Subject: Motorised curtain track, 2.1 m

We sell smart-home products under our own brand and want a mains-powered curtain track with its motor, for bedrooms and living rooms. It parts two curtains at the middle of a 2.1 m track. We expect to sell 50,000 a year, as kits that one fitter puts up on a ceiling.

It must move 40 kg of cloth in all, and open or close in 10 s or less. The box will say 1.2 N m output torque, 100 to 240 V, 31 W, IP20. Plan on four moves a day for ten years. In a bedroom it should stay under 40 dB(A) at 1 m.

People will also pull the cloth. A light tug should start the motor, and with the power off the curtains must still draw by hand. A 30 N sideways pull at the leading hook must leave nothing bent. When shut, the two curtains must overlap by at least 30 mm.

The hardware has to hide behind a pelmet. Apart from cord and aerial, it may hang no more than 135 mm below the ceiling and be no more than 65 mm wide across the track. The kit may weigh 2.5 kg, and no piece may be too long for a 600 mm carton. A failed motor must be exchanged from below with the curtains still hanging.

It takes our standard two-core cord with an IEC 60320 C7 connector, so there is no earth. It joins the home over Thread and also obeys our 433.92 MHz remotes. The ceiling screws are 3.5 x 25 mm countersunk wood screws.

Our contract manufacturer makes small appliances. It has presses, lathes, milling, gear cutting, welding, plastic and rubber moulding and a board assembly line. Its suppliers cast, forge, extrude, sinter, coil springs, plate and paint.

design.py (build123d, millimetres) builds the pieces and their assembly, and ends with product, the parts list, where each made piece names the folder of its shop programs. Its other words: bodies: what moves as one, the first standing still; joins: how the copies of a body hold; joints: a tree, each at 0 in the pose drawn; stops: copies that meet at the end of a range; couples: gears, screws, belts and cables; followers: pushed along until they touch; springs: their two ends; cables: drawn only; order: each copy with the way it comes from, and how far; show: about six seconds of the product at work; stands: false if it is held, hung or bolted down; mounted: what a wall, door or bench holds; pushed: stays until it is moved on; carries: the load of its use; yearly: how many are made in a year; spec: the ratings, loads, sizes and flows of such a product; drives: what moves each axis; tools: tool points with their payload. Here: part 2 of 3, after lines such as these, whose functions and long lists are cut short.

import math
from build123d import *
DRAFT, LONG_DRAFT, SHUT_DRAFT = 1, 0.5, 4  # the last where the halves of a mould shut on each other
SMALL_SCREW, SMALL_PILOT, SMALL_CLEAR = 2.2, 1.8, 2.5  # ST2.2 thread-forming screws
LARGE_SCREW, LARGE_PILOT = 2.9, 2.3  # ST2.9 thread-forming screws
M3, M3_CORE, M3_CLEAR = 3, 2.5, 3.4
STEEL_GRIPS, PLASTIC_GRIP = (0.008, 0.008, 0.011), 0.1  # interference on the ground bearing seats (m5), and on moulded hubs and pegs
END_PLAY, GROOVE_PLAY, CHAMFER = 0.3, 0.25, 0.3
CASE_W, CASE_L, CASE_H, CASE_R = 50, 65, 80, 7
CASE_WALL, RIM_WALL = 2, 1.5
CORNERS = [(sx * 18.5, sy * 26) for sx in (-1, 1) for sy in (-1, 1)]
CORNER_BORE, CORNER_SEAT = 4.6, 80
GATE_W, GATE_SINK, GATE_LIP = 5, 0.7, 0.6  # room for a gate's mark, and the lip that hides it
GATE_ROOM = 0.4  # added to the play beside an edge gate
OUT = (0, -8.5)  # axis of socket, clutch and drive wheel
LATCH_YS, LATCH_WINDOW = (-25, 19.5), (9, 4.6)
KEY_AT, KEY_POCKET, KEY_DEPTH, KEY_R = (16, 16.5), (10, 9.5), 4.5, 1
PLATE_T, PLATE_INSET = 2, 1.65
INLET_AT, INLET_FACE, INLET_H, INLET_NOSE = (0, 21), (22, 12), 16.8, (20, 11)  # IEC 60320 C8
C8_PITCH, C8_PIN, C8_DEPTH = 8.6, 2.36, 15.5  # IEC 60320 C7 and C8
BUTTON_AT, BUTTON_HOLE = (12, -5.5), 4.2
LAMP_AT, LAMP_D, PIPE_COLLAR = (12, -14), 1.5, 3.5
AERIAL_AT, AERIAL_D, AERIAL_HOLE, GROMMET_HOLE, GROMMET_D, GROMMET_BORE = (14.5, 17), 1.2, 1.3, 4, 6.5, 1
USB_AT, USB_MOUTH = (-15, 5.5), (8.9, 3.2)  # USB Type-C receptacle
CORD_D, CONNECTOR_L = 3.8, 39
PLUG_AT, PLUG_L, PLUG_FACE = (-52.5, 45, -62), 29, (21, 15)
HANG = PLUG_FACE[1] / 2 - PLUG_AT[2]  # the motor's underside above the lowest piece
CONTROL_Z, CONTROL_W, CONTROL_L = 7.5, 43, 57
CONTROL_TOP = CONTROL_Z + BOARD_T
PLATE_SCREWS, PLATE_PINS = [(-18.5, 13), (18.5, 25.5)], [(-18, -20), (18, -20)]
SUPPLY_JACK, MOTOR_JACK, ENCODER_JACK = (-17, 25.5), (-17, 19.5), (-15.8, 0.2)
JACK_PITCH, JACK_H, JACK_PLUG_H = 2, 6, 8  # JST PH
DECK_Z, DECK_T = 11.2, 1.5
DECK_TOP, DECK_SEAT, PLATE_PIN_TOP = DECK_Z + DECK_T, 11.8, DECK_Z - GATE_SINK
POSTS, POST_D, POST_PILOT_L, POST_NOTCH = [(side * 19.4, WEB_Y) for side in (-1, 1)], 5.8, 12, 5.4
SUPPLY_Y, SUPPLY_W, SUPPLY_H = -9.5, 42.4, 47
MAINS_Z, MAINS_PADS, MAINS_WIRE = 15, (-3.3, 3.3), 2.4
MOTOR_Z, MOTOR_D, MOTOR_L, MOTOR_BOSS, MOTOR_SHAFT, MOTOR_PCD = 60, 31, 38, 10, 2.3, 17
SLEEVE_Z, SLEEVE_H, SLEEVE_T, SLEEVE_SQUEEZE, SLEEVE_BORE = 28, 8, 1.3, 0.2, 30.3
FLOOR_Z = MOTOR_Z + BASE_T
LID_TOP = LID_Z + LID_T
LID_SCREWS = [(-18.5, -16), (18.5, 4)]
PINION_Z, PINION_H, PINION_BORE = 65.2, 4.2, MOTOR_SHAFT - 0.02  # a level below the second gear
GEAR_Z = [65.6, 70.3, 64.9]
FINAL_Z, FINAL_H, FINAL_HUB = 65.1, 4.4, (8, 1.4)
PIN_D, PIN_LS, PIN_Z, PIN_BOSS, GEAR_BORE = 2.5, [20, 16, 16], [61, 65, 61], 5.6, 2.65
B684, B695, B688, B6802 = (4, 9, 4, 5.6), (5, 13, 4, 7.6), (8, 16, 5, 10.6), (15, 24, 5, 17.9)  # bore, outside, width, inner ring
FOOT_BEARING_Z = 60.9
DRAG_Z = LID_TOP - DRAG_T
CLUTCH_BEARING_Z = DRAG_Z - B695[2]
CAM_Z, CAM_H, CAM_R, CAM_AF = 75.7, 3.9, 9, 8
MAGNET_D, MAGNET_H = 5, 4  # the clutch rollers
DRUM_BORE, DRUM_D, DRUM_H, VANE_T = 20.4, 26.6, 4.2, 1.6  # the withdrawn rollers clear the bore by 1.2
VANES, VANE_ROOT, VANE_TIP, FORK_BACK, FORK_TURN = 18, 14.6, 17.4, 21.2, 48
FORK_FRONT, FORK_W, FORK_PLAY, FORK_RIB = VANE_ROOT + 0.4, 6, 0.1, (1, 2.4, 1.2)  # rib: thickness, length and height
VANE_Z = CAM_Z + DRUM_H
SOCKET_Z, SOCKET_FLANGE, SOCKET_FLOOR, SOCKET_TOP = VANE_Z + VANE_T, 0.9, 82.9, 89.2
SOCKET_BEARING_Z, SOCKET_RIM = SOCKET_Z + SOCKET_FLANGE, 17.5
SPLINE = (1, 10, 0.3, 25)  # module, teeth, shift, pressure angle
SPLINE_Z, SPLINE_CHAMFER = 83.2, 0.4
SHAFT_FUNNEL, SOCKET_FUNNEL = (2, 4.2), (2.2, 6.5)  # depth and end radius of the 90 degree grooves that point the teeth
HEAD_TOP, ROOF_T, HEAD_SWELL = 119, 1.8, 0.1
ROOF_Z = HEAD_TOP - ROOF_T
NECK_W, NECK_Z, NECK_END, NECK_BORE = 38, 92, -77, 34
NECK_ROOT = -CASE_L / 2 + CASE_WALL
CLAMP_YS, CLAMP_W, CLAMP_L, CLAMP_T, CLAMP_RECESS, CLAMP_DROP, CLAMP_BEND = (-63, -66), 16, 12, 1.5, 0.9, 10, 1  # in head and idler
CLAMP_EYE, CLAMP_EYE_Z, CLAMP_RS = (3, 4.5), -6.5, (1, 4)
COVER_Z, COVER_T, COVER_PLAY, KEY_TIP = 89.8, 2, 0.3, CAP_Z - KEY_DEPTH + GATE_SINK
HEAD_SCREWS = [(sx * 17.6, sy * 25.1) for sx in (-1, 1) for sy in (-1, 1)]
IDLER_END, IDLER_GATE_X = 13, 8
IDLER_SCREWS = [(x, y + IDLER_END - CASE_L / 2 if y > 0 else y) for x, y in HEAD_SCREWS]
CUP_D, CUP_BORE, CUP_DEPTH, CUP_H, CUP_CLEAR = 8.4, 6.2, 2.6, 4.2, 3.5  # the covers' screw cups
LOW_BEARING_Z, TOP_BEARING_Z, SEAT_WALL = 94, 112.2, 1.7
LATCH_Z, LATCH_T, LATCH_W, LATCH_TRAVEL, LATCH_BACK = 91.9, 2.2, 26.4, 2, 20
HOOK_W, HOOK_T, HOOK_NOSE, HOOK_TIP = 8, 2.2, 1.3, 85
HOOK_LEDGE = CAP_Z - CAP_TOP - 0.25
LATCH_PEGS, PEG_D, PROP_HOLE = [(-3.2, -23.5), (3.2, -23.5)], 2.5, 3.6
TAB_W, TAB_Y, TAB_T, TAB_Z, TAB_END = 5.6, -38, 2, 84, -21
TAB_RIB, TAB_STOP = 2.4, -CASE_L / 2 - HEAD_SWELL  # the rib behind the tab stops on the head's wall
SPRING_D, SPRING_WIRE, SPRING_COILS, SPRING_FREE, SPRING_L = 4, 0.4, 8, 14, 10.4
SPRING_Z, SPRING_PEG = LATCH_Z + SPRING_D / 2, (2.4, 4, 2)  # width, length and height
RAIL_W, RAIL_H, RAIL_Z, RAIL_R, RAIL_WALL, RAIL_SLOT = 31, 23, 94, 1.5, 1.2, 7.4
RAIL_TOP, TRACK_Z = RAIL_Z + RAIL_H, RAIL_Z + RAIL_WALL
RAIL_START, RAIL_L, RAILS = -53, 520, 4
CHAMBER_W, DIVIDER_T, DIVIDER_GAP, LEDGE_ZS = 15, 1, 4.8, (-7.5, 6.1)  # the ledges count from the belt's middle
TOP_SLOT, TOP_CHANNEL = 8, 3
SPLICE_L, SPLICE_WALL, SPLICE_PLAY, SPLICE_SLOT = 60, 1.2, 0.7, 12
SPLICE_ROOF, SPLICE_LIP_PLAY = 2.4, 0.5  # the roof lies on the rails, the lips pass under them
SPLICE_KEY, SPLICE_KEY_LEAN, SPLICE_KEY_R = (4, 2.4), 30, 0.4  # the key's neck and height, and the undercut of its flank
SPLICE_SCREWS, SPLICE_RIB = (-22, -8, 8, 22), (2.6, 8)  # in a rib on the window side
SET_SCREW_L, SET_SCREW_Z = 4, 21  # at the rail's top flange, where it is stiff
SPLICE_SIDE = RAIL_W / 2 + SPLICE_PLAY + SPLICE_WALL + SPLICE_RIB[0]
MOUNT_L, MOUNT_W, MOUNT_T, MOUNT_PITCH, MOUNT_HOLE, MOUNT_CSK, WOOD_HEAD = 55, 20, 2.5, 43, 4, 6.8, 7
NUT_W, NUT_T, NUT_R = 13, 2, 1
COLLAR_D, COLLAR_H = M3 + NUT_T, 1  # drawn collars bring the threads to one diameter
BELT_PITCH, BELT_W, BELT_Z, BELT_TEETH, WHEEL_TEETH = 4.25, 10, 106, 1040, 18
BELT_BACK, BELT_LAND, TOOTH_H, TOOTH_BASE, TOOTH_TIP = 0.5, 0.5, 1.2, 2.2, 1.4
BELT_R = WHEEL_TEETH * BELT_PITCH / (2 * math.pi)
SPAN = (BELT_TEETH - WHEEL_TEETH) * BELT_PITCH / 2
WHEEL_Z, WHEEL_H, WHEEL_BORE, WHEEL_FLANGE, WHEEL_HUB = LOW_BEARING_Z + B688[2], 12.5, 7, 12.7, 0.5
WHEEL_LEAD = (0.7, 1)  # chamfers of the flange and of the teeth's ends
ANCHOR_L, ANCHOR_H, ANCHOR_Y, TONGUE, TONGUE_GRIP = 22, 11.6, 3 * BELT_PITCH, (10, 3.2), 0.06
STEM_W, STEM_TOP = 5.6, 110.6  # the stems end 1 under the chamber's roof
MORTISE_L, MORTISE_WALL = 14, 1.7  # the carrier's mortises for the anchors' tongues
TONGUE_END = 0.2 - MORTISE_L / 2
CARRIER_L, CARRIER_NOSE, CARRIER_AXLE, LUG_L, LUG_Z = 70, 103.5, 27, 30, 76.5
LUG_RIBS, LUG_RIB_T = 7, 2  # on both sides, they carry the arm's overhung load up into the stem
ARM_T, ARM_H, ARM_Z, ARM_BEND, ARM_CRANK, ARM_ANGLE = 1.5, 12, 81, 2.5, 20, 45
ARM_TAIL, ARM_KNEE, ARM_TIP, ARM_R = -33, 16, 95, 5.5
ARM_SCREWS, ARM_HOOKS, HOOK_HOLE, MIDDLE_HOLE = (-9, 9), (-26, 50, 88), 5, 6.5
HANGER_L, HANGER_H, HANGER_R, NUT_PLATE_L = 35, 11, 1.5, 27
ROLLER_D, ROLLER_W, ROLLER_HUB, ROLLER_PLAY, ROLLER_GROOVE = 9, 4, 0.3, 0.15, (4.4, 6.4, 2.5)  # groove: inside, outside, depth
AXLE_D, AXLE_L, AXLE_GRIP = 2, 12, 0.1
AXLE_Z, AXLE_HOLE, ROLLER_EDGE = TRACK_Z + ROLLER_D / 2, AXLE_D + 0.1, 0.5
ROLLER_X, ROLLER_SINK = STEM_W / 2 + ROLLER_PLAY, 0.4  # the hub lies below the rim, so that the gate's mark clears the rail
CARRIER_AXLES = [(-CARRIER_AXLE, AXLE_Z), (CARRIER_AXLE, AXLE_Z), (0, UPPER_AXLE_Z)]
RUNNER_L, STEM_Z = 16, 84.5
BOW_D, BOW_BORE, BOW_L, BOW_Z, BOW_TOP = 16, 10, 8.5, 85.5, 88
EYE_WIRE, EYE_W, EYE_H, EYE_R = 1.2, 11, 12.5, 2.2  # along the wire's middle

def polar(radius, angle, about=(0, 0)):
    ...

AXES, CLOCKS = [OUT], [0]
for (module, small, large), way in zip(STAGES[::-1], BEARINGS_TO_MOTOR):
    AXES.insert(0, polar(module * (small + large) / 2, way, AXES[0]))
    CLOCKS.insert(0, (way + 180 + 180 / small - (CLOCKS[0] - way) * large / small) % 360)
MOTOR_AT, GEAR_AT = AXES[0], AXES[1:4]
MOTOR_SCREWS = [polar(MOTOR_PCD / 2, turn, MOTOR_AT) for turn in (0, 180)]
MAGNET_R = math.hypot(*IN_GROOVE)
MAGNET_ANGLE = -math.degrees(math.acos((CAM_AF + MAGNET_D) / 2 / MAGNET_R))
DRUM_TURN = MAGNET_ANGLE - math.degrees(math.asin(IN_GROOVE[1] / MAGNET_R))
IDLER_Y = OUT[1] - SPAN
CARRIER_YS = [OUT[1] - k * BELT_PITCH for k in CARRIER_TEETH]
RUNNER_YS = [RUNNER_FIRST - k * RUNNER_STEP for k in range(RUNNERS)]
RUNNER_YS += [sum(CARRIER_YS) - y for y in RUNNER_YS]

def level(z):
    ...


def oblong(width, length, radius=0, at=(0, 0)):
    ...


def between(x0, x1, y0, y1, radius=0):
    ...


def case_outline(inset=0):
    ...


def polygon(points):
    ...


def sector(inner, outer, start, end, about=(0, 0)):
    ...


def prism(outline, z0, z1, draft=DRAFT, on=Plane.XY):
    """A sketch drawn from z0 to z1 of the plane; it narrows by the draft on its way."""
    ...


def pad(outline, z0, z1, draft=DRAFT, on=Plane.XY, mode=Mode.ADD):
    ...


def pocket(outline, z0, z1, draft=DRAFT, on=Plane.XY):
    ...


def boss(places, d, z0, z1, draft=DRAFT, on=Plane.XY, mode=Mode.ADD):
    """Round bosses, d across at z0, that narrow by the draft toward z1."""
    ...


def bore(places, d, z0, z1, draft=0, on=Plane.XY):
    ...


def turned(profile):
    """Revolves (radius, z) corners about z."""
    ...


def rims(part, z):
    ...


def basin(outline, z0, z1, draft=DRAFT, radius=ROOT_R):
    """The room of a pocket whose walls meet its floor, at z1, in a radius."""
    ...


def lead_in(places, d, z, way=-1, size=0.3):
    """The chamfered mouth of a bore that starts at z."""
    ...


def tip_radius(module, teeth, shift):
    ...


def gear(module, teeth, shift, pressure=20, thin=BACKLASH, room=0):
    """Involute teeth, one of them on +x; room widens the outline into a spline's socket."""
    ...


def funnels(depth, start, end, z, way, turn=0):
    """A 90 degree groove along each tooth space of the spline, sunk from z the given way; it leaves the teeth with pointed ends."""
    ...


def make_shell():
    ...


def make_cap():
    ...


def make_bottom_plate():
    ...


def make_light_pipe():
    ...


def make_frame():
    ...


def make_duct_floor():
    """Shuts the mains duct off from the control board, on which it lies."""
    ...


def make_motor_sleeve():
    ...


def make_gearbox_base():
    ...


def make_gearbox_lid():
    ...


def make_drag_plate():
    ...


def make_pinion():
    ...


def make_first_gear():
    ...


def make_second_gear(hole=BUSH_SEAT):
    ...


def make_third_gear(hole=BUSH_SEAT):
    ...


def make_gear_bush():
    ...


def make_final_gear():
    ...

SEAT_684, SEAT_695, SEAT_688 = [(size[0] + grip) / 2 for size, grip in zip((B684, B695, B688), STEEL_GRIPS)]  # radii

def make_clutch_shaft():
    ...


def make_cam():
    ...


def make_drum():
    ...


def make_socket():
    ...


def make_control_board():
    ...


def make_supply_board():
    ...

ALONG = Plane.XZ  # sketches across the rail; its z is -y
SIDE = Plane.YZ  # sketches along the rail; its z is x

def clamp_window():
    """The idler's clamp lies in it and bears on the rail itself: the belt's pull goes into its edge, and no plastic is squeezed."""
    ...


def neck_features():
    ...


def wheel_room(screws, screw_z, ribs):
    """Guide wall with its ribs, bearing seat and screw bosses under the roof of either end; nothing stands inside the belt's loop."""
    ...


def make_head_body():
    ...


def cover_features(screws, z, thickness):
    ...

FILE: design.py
def make_head_cover():
    top = COVER_Z + COVER_T
    with BuildPart() as cover:
        pad(case_outline(CASE_WALL + COVER_PLAY), COVER_Z, top, 0)
        cover_features(HEAD_SCREWS, COVER_Z, COVER_T)
        bore([OUT], 2 * tip_radius(*SPLINE[:3]) + 1, COVER_Z, LOW_BEARING_Z, DRAFT)
        pad(oblong(KEY_POCKET[0] - 0.4, KEY_POCKET[1] - 0.4, 0.8, KEY_AT), COVER_Z, KEY_TIP, 2)  # keys the motor
        pocket(oblong(KEY_POCKET[0] - 3.4, KEY_POCKET[1] - 3.4, 0.8, (KEY_AT[0], KEY_AT[1])), top, KEY_TIP + 1.5, 2)
        for y in LATCH_YS:
            pocket(between(-HOOK_W / 2 - 0.15, HOOK_W / 2 + 0.15, y - LATCH_WINDOW[1] / 2 - HOOK_NOSE, y + LATCH_WINDOW[1] / 2 + 0.2), COVER_Z, top, 0)
        for side in (-1, 1):  # the spring's channel
            pad(between(side * (SPRING_D / 2 + 0.2), side * (SPRING_D / 2 + 1.5), LATCH_BACK + LATCH_TRAVEL + 1, LATCH_BACK + SPRING_L - 0.4), top, top + SPRING_D - 0.5)
    return cover.part


def hook_face(y):
    return y - LATCH_WINDOW[1] / 2 + 0.2


def hook_sides():
    """Both hooks narrow toward their tips."""
    half = [(HOOK_W / 2 + (z - LATCH_Z) * math.tan(math.radians(SHUT_DRAFT)), z) for z in (HOOK_TIP, LATCH_Z + LATCH_T)]
    return prism(polygon(half + [(-x, z) for x, z in half[::-1]]), -CASE_L / 2, CASE_L / 2, 0, ALONG)


def nose_window(y):
    """The way of the steel that forms a hook's ledge; it widens upward from the nose."""
    face, top = hook_face(y), LATCH_Z + LATCH_T
    lean = (top - HOOK_LEDGE) * math.tan(math.radians(SHUT_DRAFT))
    return prism(polygon([(face, HOOK_LEDGE), (face, top), (face - HOOK_NOSE - lean, top), (face - HOOK_NOSE, HOOK_LEDGE)]), -HOOK_W, HOOK_W, 0, SIDE) & hook_sides()


def spring_peg():
    return between(-SPRING_PEG[0] / 2, SPRING_PEG[0] / 2, LATCH_BACK, LATCH_BACK + SPRING_PEG[1])


def make_latch():
    top, ring = LATCH_Z + LATCH_T, B688[1] / 2 + SEAT_WALL
    with BuildPart() as latch:
        with BuildSketch(level(LATCH_Z)):
            with Locations((0, OUT[1] - LATCH_TRAVEL / 2)):
                SlotCenterToCenter(LATCH_TRAVEL, LATCH_W, 90)
            add(between(-7, 7, NECK_ROOT + 0.12, LATCH_BACK, 1))
            with Locations((0, OUT[1] - LATCH_TRAVEL / 2 + 0.2)):
                SlotCenterToCenter(LATCH_TRAVEL, 2 * ring + 0.4, 90, mode=Mode.SUBTRACT)
        extrude(amount=LATCH_T)
        for y in LATCH_YS:
            face = hook_face(y)
            hook = polygon([(face, LATCH_Z), (face, HOOK_LEDGE), (face - HOOK_NOSE, HOOK_LEDGE), (face - HOOK_NOSE, HOOK_LEDGE - 0.5), (face + 0.3, HOOK_TIP),
                            (face + HOOK_T - 0.1, HOOK_TIP), (face + HOOK_T, LATCH_Z)])  # with its lead-in ramp
            add(prism(hook, -HOOK_W, HOOK_W, 0, SIDE) & hook_sides())
            add(nose_window(y), mode=Mode.SUBTRACT)
        pad(between(-3, 3, LATCH_BACK - 2, LATCH_BACK), top, top + LATCH_T, 0)  # the spring bears here
        pad(spring_peg(), SPRING_Z - SPRING_PEG[2] / 2, SPRING_Z + SPRING_PEG[2] / 2, 0)
        boss(LATCH_PEGS, PEG_D + PLASTIC_GRIP, top, top + LATCH_T - 0.1, 0)
    return latch.part


def make_release_tab():
    under = LATCH_Z + LATCH_T
    with BuildPart() as tab:
        with BuildSketch(level(under)):  # tongue
            add(between(-6, 6, TAB_STOP - 1, TAB_END, 1))
            add(between(-TAB_W / 2, TAB_W / 2, TAB_Y, TAB_STOP))
            with Locations(*LATCH_PEGS):
                Circle(PEG_D / 2, mode=Mode.SUBTRACT)
        extrude(amount=LATCH_T)
        pad(between(-TAB_W / 2, TAB_W / 2, TAB_Y, TAB_Y + TAB_T), under, TAB_Z, LONG_DRAFT)
        fillet(rims(tab, TAB_Z).filter_by(Axis.Y), 1)
        pad(between(-TAB_RIB / 2, TAB_RIB / 2, TAB_Y + TAB_T / 2, TAB_STOP - LATCH_TRAVEL), under, TAB_Z + 1, LONG_DRAFT)
    return tab.part


def make_latch_spring():
    """The room that the fitted coil takes."""
    with BuildPart() as spring:
        with BuildSketch():
            Circle(SPRING_D / 2)
            Circle(SPRING_D / 2 - SPRING_WIRE, mode=Mode.SUBTRACT)
        extrude(amount=SPRING_L)
    return spring.part


def idler_outline(inset=0):
    return between(inset - CASE_W / 2, CASE_W / 2 - inset, inset - CASE_L / 2, IDLER_END - inset, CASE_R - inset)


def idler_room():
    return basin(idler_outline(CASE_WALL), NECK_Z, ROOF_Z, LONG_DRAFT)


def make_idler_body():
    with BuildPart() as idler:
        pad(idler_outline(-HEAD_SWELL), NECK_Z, HEAD_TOP, LONG_DRAFT)
        neck_features()
        add(clamp_window(), mode=Mode.SUBTRACT)
        add(idler_room(), mode=Mode.SUBTRACT)
        relief = oblong(GATE_W, 2 * (GATE_ROOM + COVER_PLAY), 0.3, (IDLER_GATE_X, IDLER_END - CASE_WALL - COVER_PLAY))
        pocket(relief, NECK_Z, LOW_BEARING_Z)  # clears the gate's mark on the cover's edge
        wheel_room(IDLER_SCREWS, NECK_Z + CUP_H, ((0, 23.6), (90, 20.1), (180, 23.6)))
    return idler.part


def make_idler_cover():
    with BuildPart() as cover:
        pad(idler_outline(CASE_WALL + COVER_PLAY), NECK_Z, LOW_BEARING_Z, 0)
        cover_features(IDLER_SCREWS, NECK_Z, LOW_BEARING_Z - NECK_Z)
        bore([OUT], B688[1] - 3, LOW_BEARING_Z, LOW_BEARING_Z - 0.6)
    return cover.part


def make_belt_wheel():
    crest, root = BELT_R - BELT_LAND - 0.03, BELT_R - BELT_LAND - TOOTH_H - 0.1
    flange = (WHEEL_HUB, BELT_Z - BELT_W / 2 - 0.3 - WHEEL_Z)
    corners = [(crest, -TOOTH_BASE / 2 - 0.1), (root, -TOOTH_TIP / 2 - 0.02), (root, TOOTH_TIP / 2 + 0.02), (crest, TOOTH_BASE / 2 + 0.1)]
    with BuildPart() as wheel:
        boss([(0, 0)], B688[3] - 0.4, 0, flange[0], 0)
        boss([(0, 0)], 2 * WHEEL_FLANGE, *flange, 0)
        chamfer(rims(wheel, flange[1]), WHEEL_LEAD[0])
        pad(polygon([polar(r, k * 360 / WHEEL_TEETH + math.degrees(s / r)) for k in range(WHEEL_TEETH) for r, s in corners]), flange[1], WHEEL_H, LONG_DRAFT)
        with BuildSketch(Plane.XZ):  # the teeth's ends find their way into the belt
            add(polygon([(crest - WHEEL_LEAD[1], WHEEL_H), (crest + 1, WHEEL_H - WHEEL_LEAD[1] - 1), (crest + 1, WHEEL_H)]))
        revolve(axis=Axis.Z, mode=Mode.SUBTRACT)
        for k in range(6):  # pockets between six spokes
            pocket(sector(WHEEL_BORE / 2 + 2, root - 1.5, k * 60 + 7, k * 60 + 53), WHEEL_H, flange[0] + 2, LONG_DRAFT)
        for end in (0, WHEEL_H):  # tightest in the middle, on the shaft's knurl
            bore([(0, 0)], WHEEL_BORE + 0.02, end, WHEEL_H / 2, LONG_DRAFT)
        lead_in([(0, 0)], WHEEL_BORE, 0, 1)
    return wheel.part


# Both wheel shafts count their length from the underside of the lower bearing
SHAFT_NECK, SHAFT_END = TOP_BEARING_Z - LOW_BEARING_Z, TOP_BEARING_Z + B695[2] - LOW_BEARING_Z
SHAFT_PROFILE = [(SEAT_688, B688[2] - CHAMFER), (SEAT_688 - CHAMFER, B688[2]), (WHEEL_BORE / 2, B688[2]), (WHEEL_BORE / 2, SHAFT_NECK - CHAMFER),
                 (WHEEL_BORE / 2 - CHAMFER, SHAFT_NECK), (SEAT_695, SHAFT_NECK), (SEAT_695, SHAFT_END - CHAMFER), (SEAT_695 - CHAMFER, SHAFT_END)]
SPLINE_R, SPLINE_END = tip_radius(*SPLINE[:3]), SPLINE_Z - LOW_BEARING_Z
DRIVE_PROFILE = [(SPLINE_R - SPLINE_CHAMFER, SPLINE_END), (SPLINE_R, SPLINE_END + SPLINE_CHAMFER), (SPLINE_R, -1.1), (SPLINE_R - 1.1, 0), (SEAT_688, 0), *SHAFT_PROFILE]
IDLER_PROFILE = [(SEAT_688 - CHAMFER, 0), (SEAT_688, CHAMFER), *SHAFT_PROFILE]


def make_drive_shaft():
    with BuildPart() as shaft:
        turned([(0, SPLINE_END), *DRIVE_PROFILE, (0, SHAFT_END)])
        with BuildSketch(level(SPLINE_END)):  # spaces of the spline
            Circle(SPLINE_R + 1)
            add(gear(*SPLINE), mode=Mode.SUBTRACT)
        extrude(amount=-SPLINE_END, mode=Mode.SUBTRACT)
        (depth, radius), half_pitch = SHAFT_FUNNEL, 180 / SPLINE[1]
        funnels(depth, radius, SPLINE_R + 1, SPLINE_END, 1, half_pitch)
        with Locations((0, 0, SPLINE_END)), PolarLocations(radius, SPLINE[1], half_pitch):  # each groove ends in the cutter's cone
            Cone(depth, 0, depth, align=(Align.CENTER, Align.CENTER, Align.MIN), mode=Mode.SUBTRACT)
    return shaft.part


def make_idler_shaft():
    with BuildPart() as shaft:
        turned([(0, 0), *IDLER_PROFILE, (0, SHAFT_END)])
    return shaft.part


def make_belt():
    """Polyurethane belt round both wheels; the drive wheel's axis is the origin."""
    wrap = math.pi * BELT_R

    def along(s, out):
        s, r = s % (2 * (SPAN + wrap)), BELT_R + out
        if s < SPAN:
            return r, -s
        if s < SPAN + wrap:
            return polar(r, -math.degrees((s - SPAN) / BELT_R), (0, -SPAN))
        if s < 2 * SPAN + wrap:
            return -r, s - wrap - 2 * SPAN
        return polar(r, 180 - math.degrees((s - 2 * SPAN - wrap) / BELT_R))

    tooth = [(-TOOTH_BASE / 2, 0), (-TOOTH_TIP / 2, TOOTH_H), (TOOTH_TIP / 2, TOOTH_H), (TOOTH_BASE / 2, 0)]
    inside = [along((k + 0.5) * BELT_PITCH + u, -BELT_LAND - h) for k in range(BELT_TEETH) for u, h in tooth]
    with BuildPart() as belt:
        with BuildSketch(mode=Mode.PRIVATE) as back:
            with Locations((0, -SPAN / 2)):
                SlotCenterToCenter(SPAN, 2 * (BELT_R + BELT_BACK), 90)
        add(Pos(0, 0, -BELT_W / 2) * Solid.extrude(Face(back.wire(), [Wire.make_polygon(inside)]), (0, 0, BELT_W)), clean=False)
    return belt.part


def make_end_clamp():
    outer = CLAMP_BEND + CLAMP_T
    with BuildPart() as clamp:
        with BuildSketch(ALONG) as section:
            Polygon((CLAMP_W / 2, 0), (-CLAMP_W / 2, 0), (-CLAMP_W / 2, -CLAMP_DROP), (-CLAMP_W / 2 + CLAMP_T, -CLAMP_DROP),
                    (-CLAMP_W / 2 + CLAMP_T, -CLAMP_T), (CLAMP_W / 2, -CLAMP_T), align=None)
            fillet(section.vertices().sort_by_distance((-CLAMP_W / 2, 0, 0))[0], outer)
            fillet(section.vertices().sort_by_distance((-CLAMP_W / 2 + CLAMP_T, -CLAMP_T, 0))[0], CLAMP_BEND)
        extrude(amount=CLAMP_L / 2, both=True)
        fillet(rims(clamp, -CLAMP_DROP).filter_by(Axis.X), CLAMP_RS[1])
        fillet(clamp.edges().filter_by(Axis.Z).group_by(Axis.X)[-1], CLAMP_RS[0])
        bore([(0, 0)], M3_CLEAR, 0, -CLAMP_T)
        with BuildSketch(Plane.YZ):  # eye for the curtain's last hook
            with Locations((0, CLAMP_EYE_Z)):
                SlotOverall(CLAMP_EYE[1], CLAMP_EYE[0])
        extrude(amount=-CLAMP_W, mode=Mode.SUBTRACT)
    return clamp.part


# Rail and mounts
def rail_section():
    inner, belt_z = RAIL_W / 2 - RAIL_WALL, BELT_Z - RAIL_Z
    channel_z = RAIL_H - RAIL_WALL - TOP_CHANNEL
    with BuildSketch(mode=Mode.PRIVATE) as section:
        add(between(-RAIL_W / 2, RAIL_W / 2, 0, RAIL_H, RAIL_R))
        add(between(-inner, inner, RAIL_WALL, RAIL_H - RAIL_WALL, 0.4), mode=Mode.SUBTRACT)
        add(between(-CHAMBER_W / 2, CHAMBER_W / 2, channel_z - RAIL_WALL, channel_z))  # floor of the top slot
        for side in (-1, 1):  # dividers and the ledges that guide the belt
            wall = side * CHAMBER_W / 2, side * (CHAMBER_W / 2 + DIVIDER_T)
            add(between(*wall, RAIL_WALL, belt_z - DIVIDER_GAP / 2))
            add(between(*wall, belt_z + DIVIDER_GAP / 2, RAIL_H - RAIL_WALL))
            for z in LEDGE_ZS:
                add(between(side * 11, side * inner, belt_z + z, belt_z + z + DIVIDER_T))
        add(oblong(RAIL_SLOT, 2 * RAIL_WALL), mode=Mode.SUBTRACT)
        add(oblong(TOP_SLOT, 2 * RAIL_WALL, 0, (0, RAIL_H)), mode=Mode.SUBTRACT)
    return section.sketch


def splice_section():
    """The set screws push each rail's top flange against the undercut key in the top slot, and so up to the roof: both rails come level."""
    half, top = RAIL_W / 2 + SPLICE_PLAY, RAIL_H + SPLICE_ROOF
    lean, foot = math.tan(math.radians(SPLICE_KEY_LEAN)), RAIL_H - SPLICE_KEY[1]
    neck = TOP_SLOT / 2 - RAIL_WALL * lean
    with BuildSketch(mode=Mode.PRIVATE) as section:
        add(between(-half - SPLICE_WALL, half + SPLICE_WALL, -SPLICE_LIP_PLAY - SPLICE_WALL, top, 1))
        add(between(0, SPLICE_SIDE, top - SPLICE_RIB[1], top, 0.5))
        add(between(-half, half, -SPLICE_LIP_PLAY, RAIL_H, 0.8), mode=Mode.SUBTRACT)
        add(oblong(SPLICE_SLOT, 4 * SPLICE_WALL), mode=Mode.SUBTRACT)
        add(polygon([(neck - SPLICE_KEY[0], RAIL_H), (neck, RAIL_H), (neck + SPLICE_KEY[1] * lean, foot), (neck - SPLICE_KEY[0], foot)]))
        fillet(section.vertices().filter_by(lambda corner: abs(corner.X) < TOP_SLOT and 0 < corner.Y < top - SPLICE_KEY_R), SPLICE_KEY_R)
    return section.sketch


def make_rail():
    with BuildPart() as rail:
        with BuildSketch(ALONG):
            add(rail_section())
        extrude(amount=RAIL_L)
    return rail.part


def make_splice_sleeve():
    with BuildPart() as sleeve:
        with BuildSketch(ALONG):
            add(splice_section())
        extrude(amount=SPLICE_L / 2, both=True)
        bore([(y, SET_SCREW_Z) for y in SPLICE_SCREWS], M3, RAIL_W / 2, SPLICE_SIDE, on=Plane.YZ)
    return sleeve.part


def make_ceiling_plate():
    with BuildPart() as plate:
        with BuildSketch():
            SlotOverall(MOUNT_L, MOUNT_W)
        extrude(amount=MOUNT_T)
        with Locations(-Plane.XY), GridLocations(MOUNT_PITCH, 0, 2, 1):
            CounterSinkHole(MOUNT_HOLE / 2, WOOD_HEAD / 2, counter_sink_angle=90)
        with Locations((0, 0, MOUNT_T)):
            CounterSinkHole(M3_CLEAR / 2, MOUNT_CSK / 2, counter_sink_angle=90)
    return plate.part


def tapped_collars(places):
    boss(places, COLLAR_D, NUT_T, NUT_T + COLLAR_H, 0)
    bore(places, M3, 0, NUT_T + COLLAR_H)


def make_slot_nut():
    with BuildPart() as nut:
        with BuildSketch():
            RectangleRounded(NUT_W, NUT_W, NUT_R)
        extrude(amount=NUT_T)
        tapped_collars([(0, 0)])
    return nut.part


# Carriers and runners
def make_carrier_body():
    half, end, low = STEM_W / 2, CARRIER_L / 2, TRACK_Z + 0.6
    with BuildPart() as body:
        with BuildSketch(SIDE) as outline:
            Polygon((-end, low), (-LUG_L / 2, low), (-LUG_L / 2, LUG_Z), (LUG_L / 2, LUG_Z), (LUG_L / 2, low), (end, low), (end, CARRIER_NOSE),
                    (ANCHOR_Y + 7, STEM_TOP), (-ANCHOR_Y - 7, STEM_TOP), (-end, CARRIER_NOSE), align=None)
            fillet(outline.vertices(), 1)
        extrude(amount=half, both=True)
        with BuildSketch(mode=Mode.PRIVATE) as hollows:
            add(between(-end + 1.5, end - 1.5, low + 1.5, CARRIER_NOSE - 1, 0.8))
            add(between(-ANCHOR_Y + 7.5, ANCHOR_Y - 7.5, CARRIER_NOSE + 0.5, STEM_TOP - 1.5, 0.8))
            add(between(-LUG_L / 2 + LUG_RIB_T, LUG_L / 2 - LUG_RIB_T, ARM_Z + HANGER_H / 2 + 2, low, 0.8))
            for way in (-1, 1):
                add(polygon([(way * (ANCHOR_Y + 7.5), CARRIER_NOSE + 0.5), (way * (end - 5), CARRIER_NOSE + 0.5), (way * (ANCHOR_Y + 7.5), STEM_TOP - 2)]))
            for axle in CARRIER_AXLES:
                add(oblong(5, 6, 0, axle), mode=Mode.SUBTRACT)
            with Locations((0, CARRIER_NOSE)), GridLocations((LUG_L - LUG_RIB_T) / (LUG_RIBS - 1), 0, LUG_RIBS, 1):
                Rectangle(LUG_RIB_T, CARRIER_NOSE - ARM_Z, align=(Align.CENTER, Align.MAX), mode=Mode.SUBTRACT)
        for side in (-1, 1):
            for hollow in hollows.faces():
                pocket(hollow, side * half, side * 1, 0, SIDE)
            for y in (-ANCHOR_Y, ANCHOR_Y):  # mortises that grip the anchors' tongues
                pad(oblong(*(size + 2 * MORTISE_WALL for size in TONGUE), 1, (y, BELT_Z)), 0, side * MORTISE_L / 2, DRAFT, SIDE)
                pocket(oblong(*(size + TONGUE_GRIP for size in TONGUE), 0, (y, BELT_Z)), side * MORTISE_L / 2, 0, LONG_DRAFT, SIDE)
        bore(CARRIER_AXLES, AXLE_HOLE, -half, half, on=SIDE)
        bore([(y, ARM_Z) for y in ARM_SCREWS], COLLAR_D + 0.2, -half, half, on=SIDE)
        bore([(0, ARM_Z)], HOOK_HOLE + 0.5, -half, half, on=SIDE)
        add(hanger_slot(), mode=Mode.SUBTRACT)
    return body.part


def hanger_slot():
    return prism(oblong(ARM_T + 0.12, LUG_L + 4), LUG_Z - 1, ARM_Z + HANGER_H / 2 + 0.2, LONG_DRAFT * 0.6)


def make_arm():
    """Its inner face lies on x = 0, its holes on z = 0."""
    run = ARM_CRANK / math.tan(math.radians(ARM_ANGLE))
    mid = -ARM_T / 2
    with BuildPart() as arm:
        with BuildSketch():
            with BuildLine():
                FilletPolyline((mid, ARM_TAIL), (mid, ARM_KNEE), (mid - ARM_CRANK, ARM_KNEE + run), (mid - ARM_CRANK, ARM_TIP), radius=ARM_BEND + ARM_T / 2)
            trace(line_width=ARM_T)
        extrude(amount=ARM_H / 2, both=True)
        with BuildSketch(SIDE):
            with Locations(((ARM_TAIL + ARM_TIP) / 2, 0)):
                Rectangle(ARM_TIP - ARM_TAIL + 2, ARM_H + 2)
                RectangleRounded(ARM_TIP - ARM_TAIL, ARM_H, ARM_R, mode=Mode.SUBTRACT)
            for places, d in ((ARM_SCREWS, M3_CLEAR), (ARM_HOOKS, HOOK_HOLE), ([0], MIDDLE_HOLE)):
                with Locations(*[(y, 0) for y in places]):
                    Circle(d / 2)
        extrude(amount=-2 * ARM_CRANK, mode=Mode.SUBTRACT)
    return arm.part


def carrier_plate(length, thickness):
    pad(oblong(length, HANGER_H, HANGER_R), 0, thickness, 0)
    bore([(0, 0)], HOOK_HOLE, 0, thickness)


def make_hanger_plate():
    with BuildPart() as plate:
        carrier_plate(HANGER_L, ARM_T)
        bore([(y, 0) for y in ARM_SCREWS], M3_CLEAR, 0, ARM_T)
    return plate.part


def make_nut_plate():
    with BuildPart() as plate:
        carrier_plate(NUT_PLATE_L, NUT_T)
        tapped_collars([(y, 0) for y in ARM_SCREWS])  # they lie in the carrier's lug
    return plate.part


TROUGH = (BELT_R - BELT_LAND - TOOTH_H - 0.12, BELT_R - BELT_LAND - 0.08, BELT_R + BELT_BACK + 0.12)  # at the belt's tips, lands and back
ANCHOR_TOP, ANCHOR_BOTTOM = ANCHOR_H / 2 - 0.5, -ANCHOR_H / 2 - 0.1


def anchor_ends():
    """Below the middle the ends lean in, as the mould's halves shut on each other there."""
    half = [(ANCHOR_L / 2 + 1 + min(z, 0) * math.tan(math.radians(SHUT_DRAFT)), z) for z in (ANCHOR_BOTTOM, 0, ANCHOR_TOP)]
    return prism(polygon(half + [(-y, z) for y, z in half[::-1]]), -RAIL_W / 2, RAIL_W / 2, 0, SIDE)


def anchor_trough():
    """The belt's way through an anchor, with five ribs between its teeth."""
    tip, land, back = TROUGH
    rib = [(tip, -(BELT_PITCH - TOOTH_TIP) / 2 + 0.12), (land, -(BELT_PITCH - TOOTH_BASE) / 2 + 0.12)]
    rib += [(x, -y) for x, y in rib[::-1]]
    way = [(back, ANCHOR_L), (tip, ANCHOR_L), *[(x, k * BELT_PITCH - y) for k in (2, 1, 0, -1, -2) for x, y in rib], (tip, -ANCHOR_L), (back, -ANCHOR_L)]
    return prism(polygon(way), ANCHOR_TOP, -BELT_W / 2 - 0.05, LONG_DRAFT)


def make_belt_anchor():
    """x counts from the rail's middle, z from the belt's."""
    tip, _, back = TROUGH
    with BuildPart() as anchor:
        with BuildSketch(mode=Mode.PRIVATE) as plan:
            add(between(tip - 1.2, back + 1.2, -ANCHOR_L / 2 - 1, ANCHOR_L / 2 + 1))
            chamfer(plan.vertices().group_by(Axis.X)[-1], 0.7)  # they pass the rail's joints
        for z in (ANCHOR_TOP, ANCHOR_BOTTOM):
            pad(plan.sketch, 0, z, LONG_DRAFT)
            pad(between(TONGUE_END, tip - 0.6, -TONGUE[0] / 2, TONGUE[0] / 2, 0.5), 0, math.copysign(TONGUE[1] / 2, z), 0)
        add(anchor_ends(), mode=Mode.INTERSECT)
        add(anchor_trough(), mode=Mode.SUBTRACT)
    return anchor.part


def bow_opening():
    with BuildSketch(mode=Mode.PRIVATE) as outline:
        with Locations((0, BOW_Z)):
            Circle(BOW_BORE / 2)
        add(between(-BOW_D, BOW_D, STEM_Z, STEM_TOP), mode=Mode.SUBTRACT)
    return outline.sketch


def stem_core():
    return prism(oblong(STEM_W - 2.8, RUNNER_L - 3, 0.5), STEM_TOP, STEM_Z + 2.5, LONG_DRAFT)


def make_runner_body():
    with BuildPart() as runner:
        with BuildSketch(mode=Mode.PRIVATE) as bow:
            with Locations((0, BOW_Z)):
                Circle(BOW_D / 2)
            add(between(-BOW_D, BOW_D, BOW_TOP, STEM_TOP), mode=Mode.SUBTRACT)
        for way in (-1, 1):
            pad(bow.sketch, 0, way * BOW_L / 2, DRAFT, ALONG)
            pad(between(-STEM_W / 2, STEM_W / 2, STEM_Z, STEM_TOP, 0.4), 0, way * RUNNER_L / 2, LONG_DRAFT, ALONG)
        with BuildSketch(SIDE):  # the stem's top is round about the axle, so it clears the roof however the cloth tips it
            add(between(-RUNNER_L, RUNNER_L, AXLE_Z, STEM_TOP + 1))
            with Locations((0, AXLE_Z)):
                Circle(STEM_TOP - AXLE_Z - 0.1, mode=Mode.SUBTRACT)
        extrude(amount=STEM_W, both=True, mode=Mode.SUBTRACT)
        for way in (-1, 1):
            pocket(bow_opening(), way * BOW_L / 2, 0, DRAFT, ALONG)
        add(stem_core(), mode=Mode.SUBTRACT)
        bore([(0, AXLE_Z)], AXLE_HOLE, -STEM_W, STEM_W, on=SIDE)
    return runner.part

def make_roller():
    top = ROLLER_HUB + ROLLER_W
    with BuildPart() as roller:
        boss([(0, 0)], ROLLER_D, ROLLER_HUB, top, 0)
        chamfer(roller.edges(), ROLLER_EDGE)
        boss([(0, 0)], 4, 0, ROLLER_HUB, 0)
        with BuildSketch(level(top)):
            Circle(ROLLER_GROOVE[1] / 2)
            Circle(ROLLER_GROOVE[0] / 2, mode=Mode.SUBTRACT)
        extrude(amount=-ROLLER_GROOVE[2], mode=Mode.SUBTRACT)
        bore([(0, 0)], ROLLER_GROOVE[1], top, top - ROLLER_SINK)
        with BuildSketch():  # three flats grip the axle, and the hub springs between them
            Circle(AXLE_HOLE / 2)
            RegularPolygon((AXLE_D - AXLE_GRIP) / 2, 3, major_radius=False, mode=Mode.INTERSECT)
        extrude(amount=AXLE_L / 2 - ROLLER_X, mode=Mode.SUBTRACT)  # the axle's end stops on the floor, which sets the end play
        lead_in([(0, 0)], AXLE_D - AXLE_GRIP, 0, 1, 0.2)
    return roller.part


EYE_GAP = 0.4
EYE_Z = BOW_Z - BOW_BORE / 2 + EYE_WIRE / 2 + 0.1


def make_eye():
    """A wire ring in the plane of the rail, the middle of its top run at the origin; its ends meet there."""
    half, drop = EYE_W / 2, EYE_H - EYE_W / 2
    with BuildPart() as eye:
        with BuildLine(SIDE) as path:
            FilletPolyline((EYE_GAP / 2, 0), (half, 0), (half, -drop), radius=EYE_R)
            ThreePointArc((half, -drop), (0, -EYE_H), (-half, -drop))
            FilletPolyline((-half, -drop), (-half, 0), (-EYE_GAP / 2, 0), radius=EYE_R)
        with BuildSketch(Plane((0, EYE_GAP / 2, 0), z_dir=(0, 1, 0))):
            Circle(EYE_WIRE / 2)
        sweep(path=path.wire())
    return eye.part


# Bought parts
def make_motor():
    with BuildPart() as motor:
        boss([(0, 0)], MOTOR_D, 0, -MOTOR_L + 5, 0)
        fillet(rims(motor, 0), 0.9)
        boss([(0, 0)], MOTOR_D - 1, -MOTOR_L + 5, -MOTOR_L, 0)
        boss([(0, 0)], 8, -MOTOR_L, -MOTOR_L - 1.5, 0)
        boss([(0, 0)], MOTOR_BOSS, 0, 2, 0)
        bore([(0, 0)], MOTOR_SHAFT + 0.04, 2, -10)
        bore([(-MOTOR_PCD / 2, 0), (MOTOR_PCD / 2, 0)], 2.5, 0, -4)
    return motor.part


def make_motor_shaft():
    with BuildPart() as shaft:
        boss([(0, 0)], MOTOR_SHAFT, -9.9, PINION_Z + PINION_H - MOTOR_Z, 0)
        chamfer(shaft.edges().group_by(Axis.Z)[-1], 0.2)
    return shaft.part


def bearing_ring(size, outer):
    d, outside, width, split = size
    with BuildPart() as ring:
        with BuildSketch():
            Circle(outside / 2 if outer else split / 2)
            Circle(split / 2 + 0.2 if outer else d / 2, mode=Mode.SUBTRACT)
        extrude(amount=width)
        circles = ring.edges().filter_by(GeomType.CIRCLE).group_by(SortBy.RADIUS)
        chamfer(circles[-1 if outer else 0], 0.15)
    return ring.part


def make_684_inner():
    return bearing_ring(B684, False)


def make_684_outer():
    return bearing_ring(B684, True)


def make_695_inner():
    return bearing_ring(B695, False)


def make_695_outer():
    return bearing_ring(B695, True)


def make_688_inner():
    return bearing_ring(B688, False)


def make_688_outer():
    return bearing_ring(B688, True)


def make_6802_inner():
    return bearing_ring(B6802, False)


def make_6802_outer():
    return bearing_ring(B6802, True)


def dowel_pin(d, length):
    with BuildPart() as pin:
        boss([(0, 0)], d, 0, length, 0)
        chamfer(pin.edges().filter_by(GeomType.CIRCLE), d / 10)
    return pin.part


def make_long_gear_pin():
    return dowel_pin(PIN_D, PIN_LS[0])


def make_gear_pin():
    return dowel_pin(PIN_D, PIN_LS[1])


def make_axle():
    return dowel_pin(AXLE_D, AXLE_L)


def make_clutch_roller():
    with BuildPart() as magnet:
        boss([(0, 0)], MAGNET_D, 0, MAGNET_H, 0)
        chamfer(magnet.edges().filter_by(GeomType.CIRCLE), 0.15)
    return magnet.part


def pan_screw(d, length, head, height, point):
    """A pan head with a cross recess; point: the tip's radius and length."""
    with BuildPart() as screw:
        turned([(0, -length), (point[0], -length), (d / 2, point[1] - length), (d / 2, 0), (head / 2, 0), (head / 2, height / 2),
                (0.44 * head, 0.8 * height), (0.31 * head, height), (0, height)])
        for size in ((0.5 * head, 0.13 * head), (0.13 * head, 0.5 * head)):
            pocket(oblong(*size), height, 0.35 * height, 0)
    return screw.part


def make_small_screw():
    return pan_screw(SMALL_SCREW, 9.5, 4.2, 1.83, (0.2, 1.76))


def make_cap_screw():
    return pan_screw(SMALL_SCREW, 13, 4.2, 1.83, (0.2, 1.76))


def make_large_screw():
    return pan_screw(LARGE_SCREW, 9.5, 5.5, 2.41, (0.3, 2.32))


def make_ceiling_screw():
    with BuildPart() as screw:
        turned([(0, -25), (0.15, -25), (1.75, -20.8), (1.75, -1.75), (WOOD_HEAD / 2, 0), (0, 0)])
        for size in ((3.6, 0.9), (0.9, 3.6)):
            pocket(oblong(*size), 0, -1.3, 0)
    return screw.part


def make_motor_screw():
    return pan_screw(2.5, 5, 5, 2.1, (0.95, 0.3))


def make_clamp_screw():
    return pan_screw(M3, 6, 5.6, 2.4, (1.15, 0.36))


def make_arm_screw():
    return pan_screw(M3, 10, 5.6, 2.4, (1.15, 0.36))


def make_plate_screw():
    with BuildPart() as screw:
        turned([(0, -6), (1.2, -6), (M3 / 2, -5.7), (M3 / 2, -1.86), (3.36, 0), (0, 0)])
        with BuildSketch():
            RegularPolygon(1, 6, major_radius=False)
        extrude(amount=-1.2, mode=Mode.SUBTRACT)
    return screw.part


def make_set_screw():
    with BuildPart() as screw:
        turned([(0, -SET_SCREW_L), (1.15, -SET_SCREW_L), (M3 / 2, 0.36 - SET_SCREW_L), (M3 / 2, 0), (0, 0)])
        with BuildSketch():
            RegularPolygon(0.75, 6, major_radius=False)
        extrude(amount=-1.2, mode=Mode.SUBTRACT)
    return screw.part


WASHER_T = 0.8


def make_spring_washer():
    with BuildPart() as washer:
        boss([(0, 0)], 6.2, 0, WASHER_T, 0)
        bore([(0, 0)], 3.1, 0, WASHER_T)
        pocket(between(0, 4, -0.2, 0.2), 0, WASHER_T, 0)
    return washer.part


def figure_eight(d):
    with BuildSketch(mode=Mode.PRIVATE) as outline:
        with GridLocations(C8_PITCH, 0, 2, 1):
            Circle(d / 2)
        Rectangle(C8_PITCH, d - 3)
    return outline.sketch


C8_PINS = [(-C8_PITCH / 2, 0), (C8_PITCH / 2, 0)]
TAB_REACH = 12


def make_inlet():
    with BuildPart() as inlet:
        pad(oblong(*INLET_FACE, 0.5), -0.4, DECK_Z - 0.2, 0)
        pad(oblong(INLET_FACE[0] - 4, INLET_FACE[1] + 2.4), PLATE_T, PLATE_T + 1.5, 0)
        pad(oblong(*INLET_NOSE, 2), DECK_Z - 0.2, INLET_H, 0)
        pocket(figure_eight(8.8), -0.4, C8_DEPTH, 0)
        boss(C8_PINS, C8_PIN, C8_DEPTH, 2, 0)
        for x, _ in C8_PINS:  # solder lugs under their shrink sleeves
            pad(between(x - 2, x + 2, -TAB_REACH, -INLET_NOSE[1] / 2), MAINS_Z - 1.5, MAINS_Z + 1.5, 0)
    return inlet.part


def make_connector():
    with BuildPart() as connector:
        for z, width, depth in ((-13, 16.5, 9), (-25, 11, 8), (-CONNECTOR_L, 9.5, 7)):
            with BuildSketch(level(z)):
                RectangleRounded(width, depth, 3)
        loft(ruled=True)
        pad(oblong(16.5, 9, 3), -13, -0.5, 0)
        pad(figure_eight(8.2), -0.5, C8_DEPTH, 0)
        bore(C8_PINS, C8_PIN, C8_DEPTH, 1)
        pad(oblong(6.4, 9, 0, (0, -13.5)), 3.6, 5.2, 20, ALONG)  # thumb grip
        for k in range(4):  # slots of the bend relief
            z, reach = -25.5 - 3 * k, 2.8
            for way in (-1, 1):
                slot = between(-8, 8, way * reach, way * 8) if k % 2 else between(way * reach, way * 8, -8, 8)
                pocket(slot, z, z - 1.3, 0)
    return connector.part


def make_wall_plug():
    """GB 1002 two-blade plug, with the blades of NEMA 1-15P; its face lies on z = 0 and its blades point to -z."""
    with BuildPart() as plug:
        for z, width, depth in ((2, 18.5, 12), (6, 18.5, 12), (17, 13, 10)):
            with BuildSketch(level(z)):
                RectangleRounded(width, depth, 3)
        loft(ruled=True)
        pad(oblong(*PLUG_FACE, 2), 0, 2, 0)  # flange
        for way in (-1, 1):  # raised grips, each with two grooves
            pad(polygon([(-6, 4), (6, 4), (4, 15), (-4, 15)]), way * 4, way * 6.6, 0, ALONG)
            for x in (-2, 2):
                pocket(oblong(0.8, 8, 0, (x, 9.5)), way * 6.6, way * 6.2, 0, ALONG)
        boss([(0, 0)], CORD_D + 2, 17, PLUG_L, 0)
        for k in range(5):
            boss([(0, 0)], 9.5 - 0.6 * k, 18 + 2.4 * k, 19.4 + 2.4 * k, 0)
        for x in (-6.35, 6.35):
            pad(oblong(1.5, 6.35, 0, (x, 0)), 0, -16.7, 0)
    return plug.part


def make_grommet():
    with BuildPart() as grommet:
        for z in (-1.2, 1):
            boss([(0, 0)], GROMMET_D, z, z + 1.2, 0)
        fillet(grommet.edges().filter_by(GeomType.CIRCLE), 0.45)
        boss([(0, 0)], GROMMET_HOLE, 0, 1, 0)
        bore([(0, 0)], GROMMET_BORE, -2, 3)
    return grommet.part


def make_antenna():
    """A wire that hangs in a gentle curve, with its matching coil under a sleeve."""
    lean = Vector(-0.15, 0.45, -0.86).normalized()
    with BuildPart() as antenna:
        with BuildLine() as path:
            drop = Line((0, 0, CONTROL_TOP + 0.5), (0, 0, -22))
            bend = TangentArc(drop @ 1, drop @ 1 + (lean + Vector(0, 0, -1)) * 7, tangent=(0, 0, -1))
        with BuildSketch(level(CONTROL_TOP + 0.5)):
            Circle(AERIAL_D / 2)
        sweep(path=path.wire())
        tail = Plane(bend @ 1, z_dir=lean)
        for d, start, end in ((2, -0.3, 22), (2.8, 4, 17), (0.7, 22, 36)):
            boss([(0, 0)], d, start, end, 0, tail)
    return antenna.part


def make_usb_socket():
    with BuildPart() as socket:
        with BuildSketch():
            SlotOverall(*USB_MOUTH)
        extrude(amount=CONTROL_Z)
        with BuildSketch():
            SlotOverall(8.34, 2.56)
            Rectangle(6.7, 0.7, mode=Mode.SUBTRACT)
        extrude(amount=6.2, mode=Mode.SUBTRACT)
    return socket.part


TACT_SWITCH_W = 6  # body, both ways
TACT_SWITCH_H = 7  # height of the button's top over the board
TACT_SWITCH_HB = 3.5  # height of the body over the board
TACT_SWITCH_BUTTON = 3.5  # button diameter
TACT_SWITCH_RIM = 7  # height of the button's round part; below H if a square head for a cap stands on it
TACT_SWITCH_SQ = 0.0  # side of the square head, 0 if none
TACT_SWITCH_PX = 8  # terminals apart along x, middle of hole or pad
TACT_SWITCH_PY = 4.5  # terminals apart along y
TACT_SWITCH_LEG = 0.7  # terminal width
TACT_SWITCH_PIN = 0  # terminal length below the board's top, 0 for surface mount
TACT_SWITCH_SPAN = 9  # width over the terminals


def make_tact_switch_body():
    side, pin = TACT_SWITCH_W / 2, TACT_SWITCH_PX / 2
    leg = [(side - 0.3, 1), (side - 0.3, 1.3), (side + 0.7, 1.3), (side + 0.7, 0.3), (TACT_SWITCH_SPAN / 2, 0.3), (TACT_SWITCH_SPAN / 2, 0), (side + 0.4, 0), (side + 0.4, 1)]
    if TACT_SWITCH_PIN:  # kinked, so that it holds in the board until it is soldered
        leg = [(side - 0.3, 1), (side - 0.3, 1.3), (pin + 0.15, 1.3), (pin + 0.15, 0), (TACT_SWITCH_SPAN / 2, -1), (pin + 0.15, -2), (pin + 0.1, -TACT_SWITCH_PIN),
               (pin - 0.1, -TACT_SWITCH_PIN), (pin - 0.15, -2), (TACT_SWITCH_SPAN / 2 - 0.3, -1), (pin - 0.15, 0), (pin - 0.15, 1)]
    with BuildPart() as body:
        with Locations((0, 0, (TACT_SWITCH_HB - 0.4) / 2)):
            Box(TACT_SWITCH_W, TACT_SWITCH_W, TACT_SWITCH_HB - 0.4)
        with Locations((0, 0, TACT_SWITCH_HB - 0.2)):
            Box(TACT_SWITCH_W - 0.3, TACT_SWITCH_W - 0.3, 0.4)  # the steel cover
        with Locations(*[(s * 0.38 * TACT_SWITCH_W, t * 0.38 * TACT_SWITCH_W, TACT_SWITCH_HB + 0.1) for s in (-1, 1) for t in (-1, 1)]):
            Cylinder(0.07 * TACT_SWITCH_W, 0.2)  # the pegs that rivet it on
        with Locations((0, 0, TACT_SWITCH_HB)):
            Cylinder(TACT_SWITCH_BUTTON / 2 + 0.1, 2.6, mode=Mode.SUBTRACT)
        for y in (-TACT_SWITCH_PY / 2, TACT_SWITCH_PY / 2):
            with BuildSketch(Plane.XZ.offset(y)):
                with BuildLine():
                    Polyline(*leg, close=True)
                make_face()
                mirror(about=Plane.YZ)
            extrude(amount=TACT_SWITCH_LEG / 2, both=True)
    return body.part


def make_tact_switch_button():
    with BuildPart() as button:
        with Locations((0, 0, TACT_SWITCH_HB - 0.8)):
            Cylinder(TACT_SWITCH_BUTTON / 2, TACT_SWITCH_RIM - TACT_SWITCH_HB + 0.8, align=(Align.CENTER, Align.CENTER, Align.MIN))
        chamfer(button.faces().sort_by(Axis.Z)[-1].edges(), 0.15)
        if TACT_SWITCH_SQ:
            with Locations((0, 0, (TACT_SWITCH_RIM + TACT_SWITCH_H) / 2)):
                Box(TACT_SWITCH_SQ, TACT_SWITCH_SQ, TACT_SWITCH_H - TACT_SWITCH_RIM)  # a cap presses onto it
    return button.part


def make_light_fork():
    """Straddles the drum's vanes from -x; its origin lies on the drum's axis, on the lid."""
    slot, ear = VANE_Z + VANE_T / 2 - LID_TOP, (Vector(LID_SCREWS[0]) - Vector(OUT)).rotate(Axis.Z, -FORK_TURN)
    with BuildPart() as fork:
        pad(between(-FORK_BACK, -FORK_FRONT, -FORK_W / 2, FORK_W / 2), 0, slot + 3.8, 0)
        pad(between(ear.X - 2.6, ear.X + 2.6, 0, ear.Y + 2.6, 1), 0, 1.5, 0)
        pocket(between(-VANE_TIP - 0.8, -VANE_ROOT, -4, 4), slot - 1.5, slot + 1.5, 0)
        bore([(ear.X, ear.Y)], SMALL_CLEAR, 0, 1.5)
    return fork.part


def header(ways):
    length = (ways - 1) * JACK_PITCH
    with BuildPart() as shroud:
        pad(oblong(length + 3.9, 4.5), 0, JACK_H, 0)
        pocket(oblong(length + 2.9, 3.5), JACK_H, 1.6, 0)
        pocket(oblong(1.4, 2, 0, (0, 2)), JACK_H, 2.5, 0)  # keyway
    return shroud.part


def housing(ways):
    length = (ways - 1) * JACK_PITCH
    with BuildPart() as plug:
        pad(oblong(length + 2.9, 3.54), 1.6, JACK_H, 0)
        pad(oblong(1.2, 1, 0, (0, 1.75)), 2.6, JACK_H, 0)
        pad(oblong(length + 3.8, 4.5), JACK_H, JACK_PLUG_H, 0)
    return plug.part


def make_two_way_header():
    return header(2)


def make_two_way_plug():
    return housing(2)


def make_three_way_header():
    return header(3)


def make_three_way_plug():
    return housing(3)


def make_four_way_header():
    return header(4)


def make_four_way_plug():
    return housing(4)


def at(x=0, y=0, z=0, turn=0):
    return Location((x, y, HANG + z), (0, 0, turn))


FLIP = Rot(0, 180, 0)
FAR_END = at(0, IDLER_Y + OUT[1], 0, 180)
ENDS = [at(), FAR_END]
AXLES = [(y, AXLE_Z) for y in RUNNER_YS] + [(y + step, z) for y in CARRIER_YS for step, z in CARRIER_AXLES]
CLAMPS = [end * Pos(0, y, z) for end, y, z in zip(ENDS, CLAMP_YS, (NECK_Z + CLAMP_RECESS, RAIL_Z))]
CLAMP_NUTS = [at(0, CLAMP_YS[0], TRACK_Z + NUT_T) * FLIP, FAR_END * Pos(0, CLAMP_YS[1], TRACK_Z)]

if __name__ == "__main__":
    shell, cap, bottom_plate, light_pipe, frame, motor_sleeve = make_shell(), make_cap(), make_bottom_plate(), make_light_pipe(), make_frame(), make_motor_sleeve()
    small_screw, large_screw, roller, axle, slot_nut = make_small_screw(), make_large_screw(), make_roller(), make_axle(), make_slot_nut()
    inner_695, outer_695, inner_688, outer_688 = make_695_inner(), make_695_outer(), make_688_inner(), make_688_outer()
    rail, splice_sleeve, set_screw, ceiling_plate, plate_screw = make_rail(), make_splice_sleeve(), make_set_screw(), make_ceiling_plate(), make_plate_screw()
    ceiling_screw, runner_body, eye, belt_anchor, belt_wheel = make_ceiling_screw(), make_runner_body(), make_eye(), make_belt_anchor(), make_belt_wheel()
    carrier_body, arm, hanger_plate, nut_plate = make_carrier_body(), make_arm(), make_hanger_plate(), make_nut_plate()
    arm_screw, spring_washer, end_clamp, clamp_screw = make_arm_screw(), make_spring_washer(), make_end_clamp(), make_clamp_screw()
    gear_pin, motor_screw = make_gear_pin(), make_motor_screw()
    cap_screw, gear_bush, clutch_roller = make_cap_screw(), make_gear_bush(), make_clutch_roller()
    wheel_axes = [OUT, (0, IDLER_Y)]
    seats_695 = [at(*OUT, CLUTCH_BEARING_Z)] + [at(*axis, TOP_BEARING_Z) for axis in wheel_axes]
    assembly = Compound(children=[
        at() * shell,  # Shell-1
        at() * cap,  # Cap-1
        at() * bottom_plate,  # Bottom plate-1
        at(*LAMP_AT) * light_pipe,  # Light pipe-1
        at() * frame,  # Frame-1
        at() * make_duct_floor(),  # Duct floor-1
        at(*MOTOR_AT, SLEEVE_Z) * motor_sleeve,  # Motor sleeve-1
        at(z=CONTROL_TOP) * FLIP * make_control_board(),  # Control board-1
        at(0, SUPPLY_Y, DECK_TOP) * Rot(90, 0, 0) * make_supply_board(),  # Supply board-1
        at(*INLET_AT) * make_inlet(),  # Inlet-1
        at(*INLET_AT) * make_connector(),  # Cord connector-1
        at(*PLUG_AT) * Rot(90, 0, 0) * make_wall_plug(),  # Wall plug-1
        at(*AERIAL_AT) * make_grommet(),  # Grommet-1
        at(*AERIAL_AT) * make_antenna(),  # Antenna-1
        at(*USB_AT) * make_usb_socket(),  # USB socket-1
        at(*BUTTON_AT, CONTROL_Z) * FLIP * make_tact_switch_body(),  # Switch-1
        at(*BUTTON_AT, CONTROL_Z) * FLIP * make_tact_switch_button(),  # Button-1
        at(*SUPPLY_JACK, CONTROL_TOP) * make_two_way_header(),  # Two-way header-1
        at(*SUPPLY_JACK, CONTROL_TOP) * make_two_way_plug(),  # Two-way plug-1
        at(*MOTOR_JACK, CONTROL_TOP) * make_three_way_header(),  # Three-way header-1
        at(*MOTOR_JACK, CONTROL_TOP) * make_three_way_plug(),  # Three-way plug-1
        at(*ENCODER_JACK, CONTROL_TOP) * make_four_way_header(),  # Four-way header-1
        at(*ENCODER_JACK, CONTROL_TOP) * make_four_way_plug(),  # Four-way plug-1
        at(*MOTOR_AT, MOTOR_Z) * make_motor(),  # Motor-1
        at(*MOTOR_AT, MOTOR_Z) * make_motor_shaft(),  # Motor shaft-1
        at(*MOTOR_AT, PINION_Z, CLOCKS[0]) * make_pinion(),  # Pinion-1
        at() * make_gearbox_base(),  # Gearbox base-1
        at() * make_gearbox_lid(),  # Gearbox lid-1
        *[at(*place, FLOOR_Z) * motor_screw for place in MOTOR_SCREWS],  # Motor screw
        at(*GEAR_AT[0], PIN_Z[0]) * make_long_gear_pin(),  # Long gear pin-1
        *[at(*place, z) * gear_pin for place, z in zip(GEAR_AT[1:], PIN_Z[1:])],  # Gear pin
        at(*GEAR_AT[0], GEAR_Z[0], CLOCKS[1]) * make_first_gear(),  # First gear-1
        at(*GEAR_AT[1], GEAR_Z[1], CLOCKS[2]) * make_second_gear(),  # Second gear-1
        at(*GEAR_AT[2], GEAR_Z[2], CLOCKS[3]) * make_third_gear(),  # Third gear-1
        *[at(*place, z) * gear_bush for place, z in zip(GEAR_AT[1:], GEAR_Z[1:])],  # Gear bush
        at(*OUT, FINAL_Z) * make_final_gear(),  # Final gear-1
        at(*OUT, FOOT_BEARING_Z) * make_clutch_shaft(),  # Clutch shaft-1
        at(*OUT, CAM_Z) * make_cam(),  # Clutch cam-1
        at(*OUT, DRAG_Z) * make_drag_plate(),  # Drag plate-1
        *[at(*polar(MAGNET_R, MAGNET_ANGLE + turn, OUT), LID_TOP) * clutch_roller for turn in (0, 180)],  # Clutch roller
        at(*OUT, CAM_Z, DRUM_TURN) * make_drum(),  # Clutch drum-1
        at(*OUT, SOCKET_Z, DRUM_TURN) * make_socket(),  # Socket-1
        at(*OUT, LID_TOP, FORK_TURN) * make_light_fork(),  # Light fork-1
        at(*OUT, FOOT_BEARING_Z) * make_684_inner(),  # 684 inner ring-1
        at(*OUT, FOOT_BEARING_Z) * make_684_outer(),  # 684 outer ring-1
        *[seat * inner_695 for seat in seats_695],  # 695 inner ring
        *[seat * outer_695 for seat in seats_695],  # 695 outer ring
        *[at(*axis, LOW_BEARING_Z) * inner_688 for axis in wheel_axes],  # 688 inner ring
        *[at(*axis, LOW_BEARING_Z) * outer_688 for axis in wheel_axes],  # 688 outer ring
        at(*OUT, SOCKET_BEARING_Z) * make_6802_inner(),  # 6802 inner ring-1
        at(*OUT, SOCKET_BEARING_Z) * make_6802_outer(),  # 6802 outer ring-1
        *[at(*place, DECK_SEAT) * small_screw for place in PLATE_SCREWS],  # Deck screw
        *[at(*place, FLOOR_Z) * small_screw for place in POSTS],  # Post screw
        *[at(*place, z) * small_screw for place, z in zip(LID_SCREWS, (LID_TOP + 1.5, LID_TOP))],  # Lid screw
        *[at(*place, CORNER_SEAT) * cap_screw for place in CORNERS],  # Cap screw
        at() * make_head_body(),  # Head body-1
        at() * make_head_cover(),  # Head cover-1
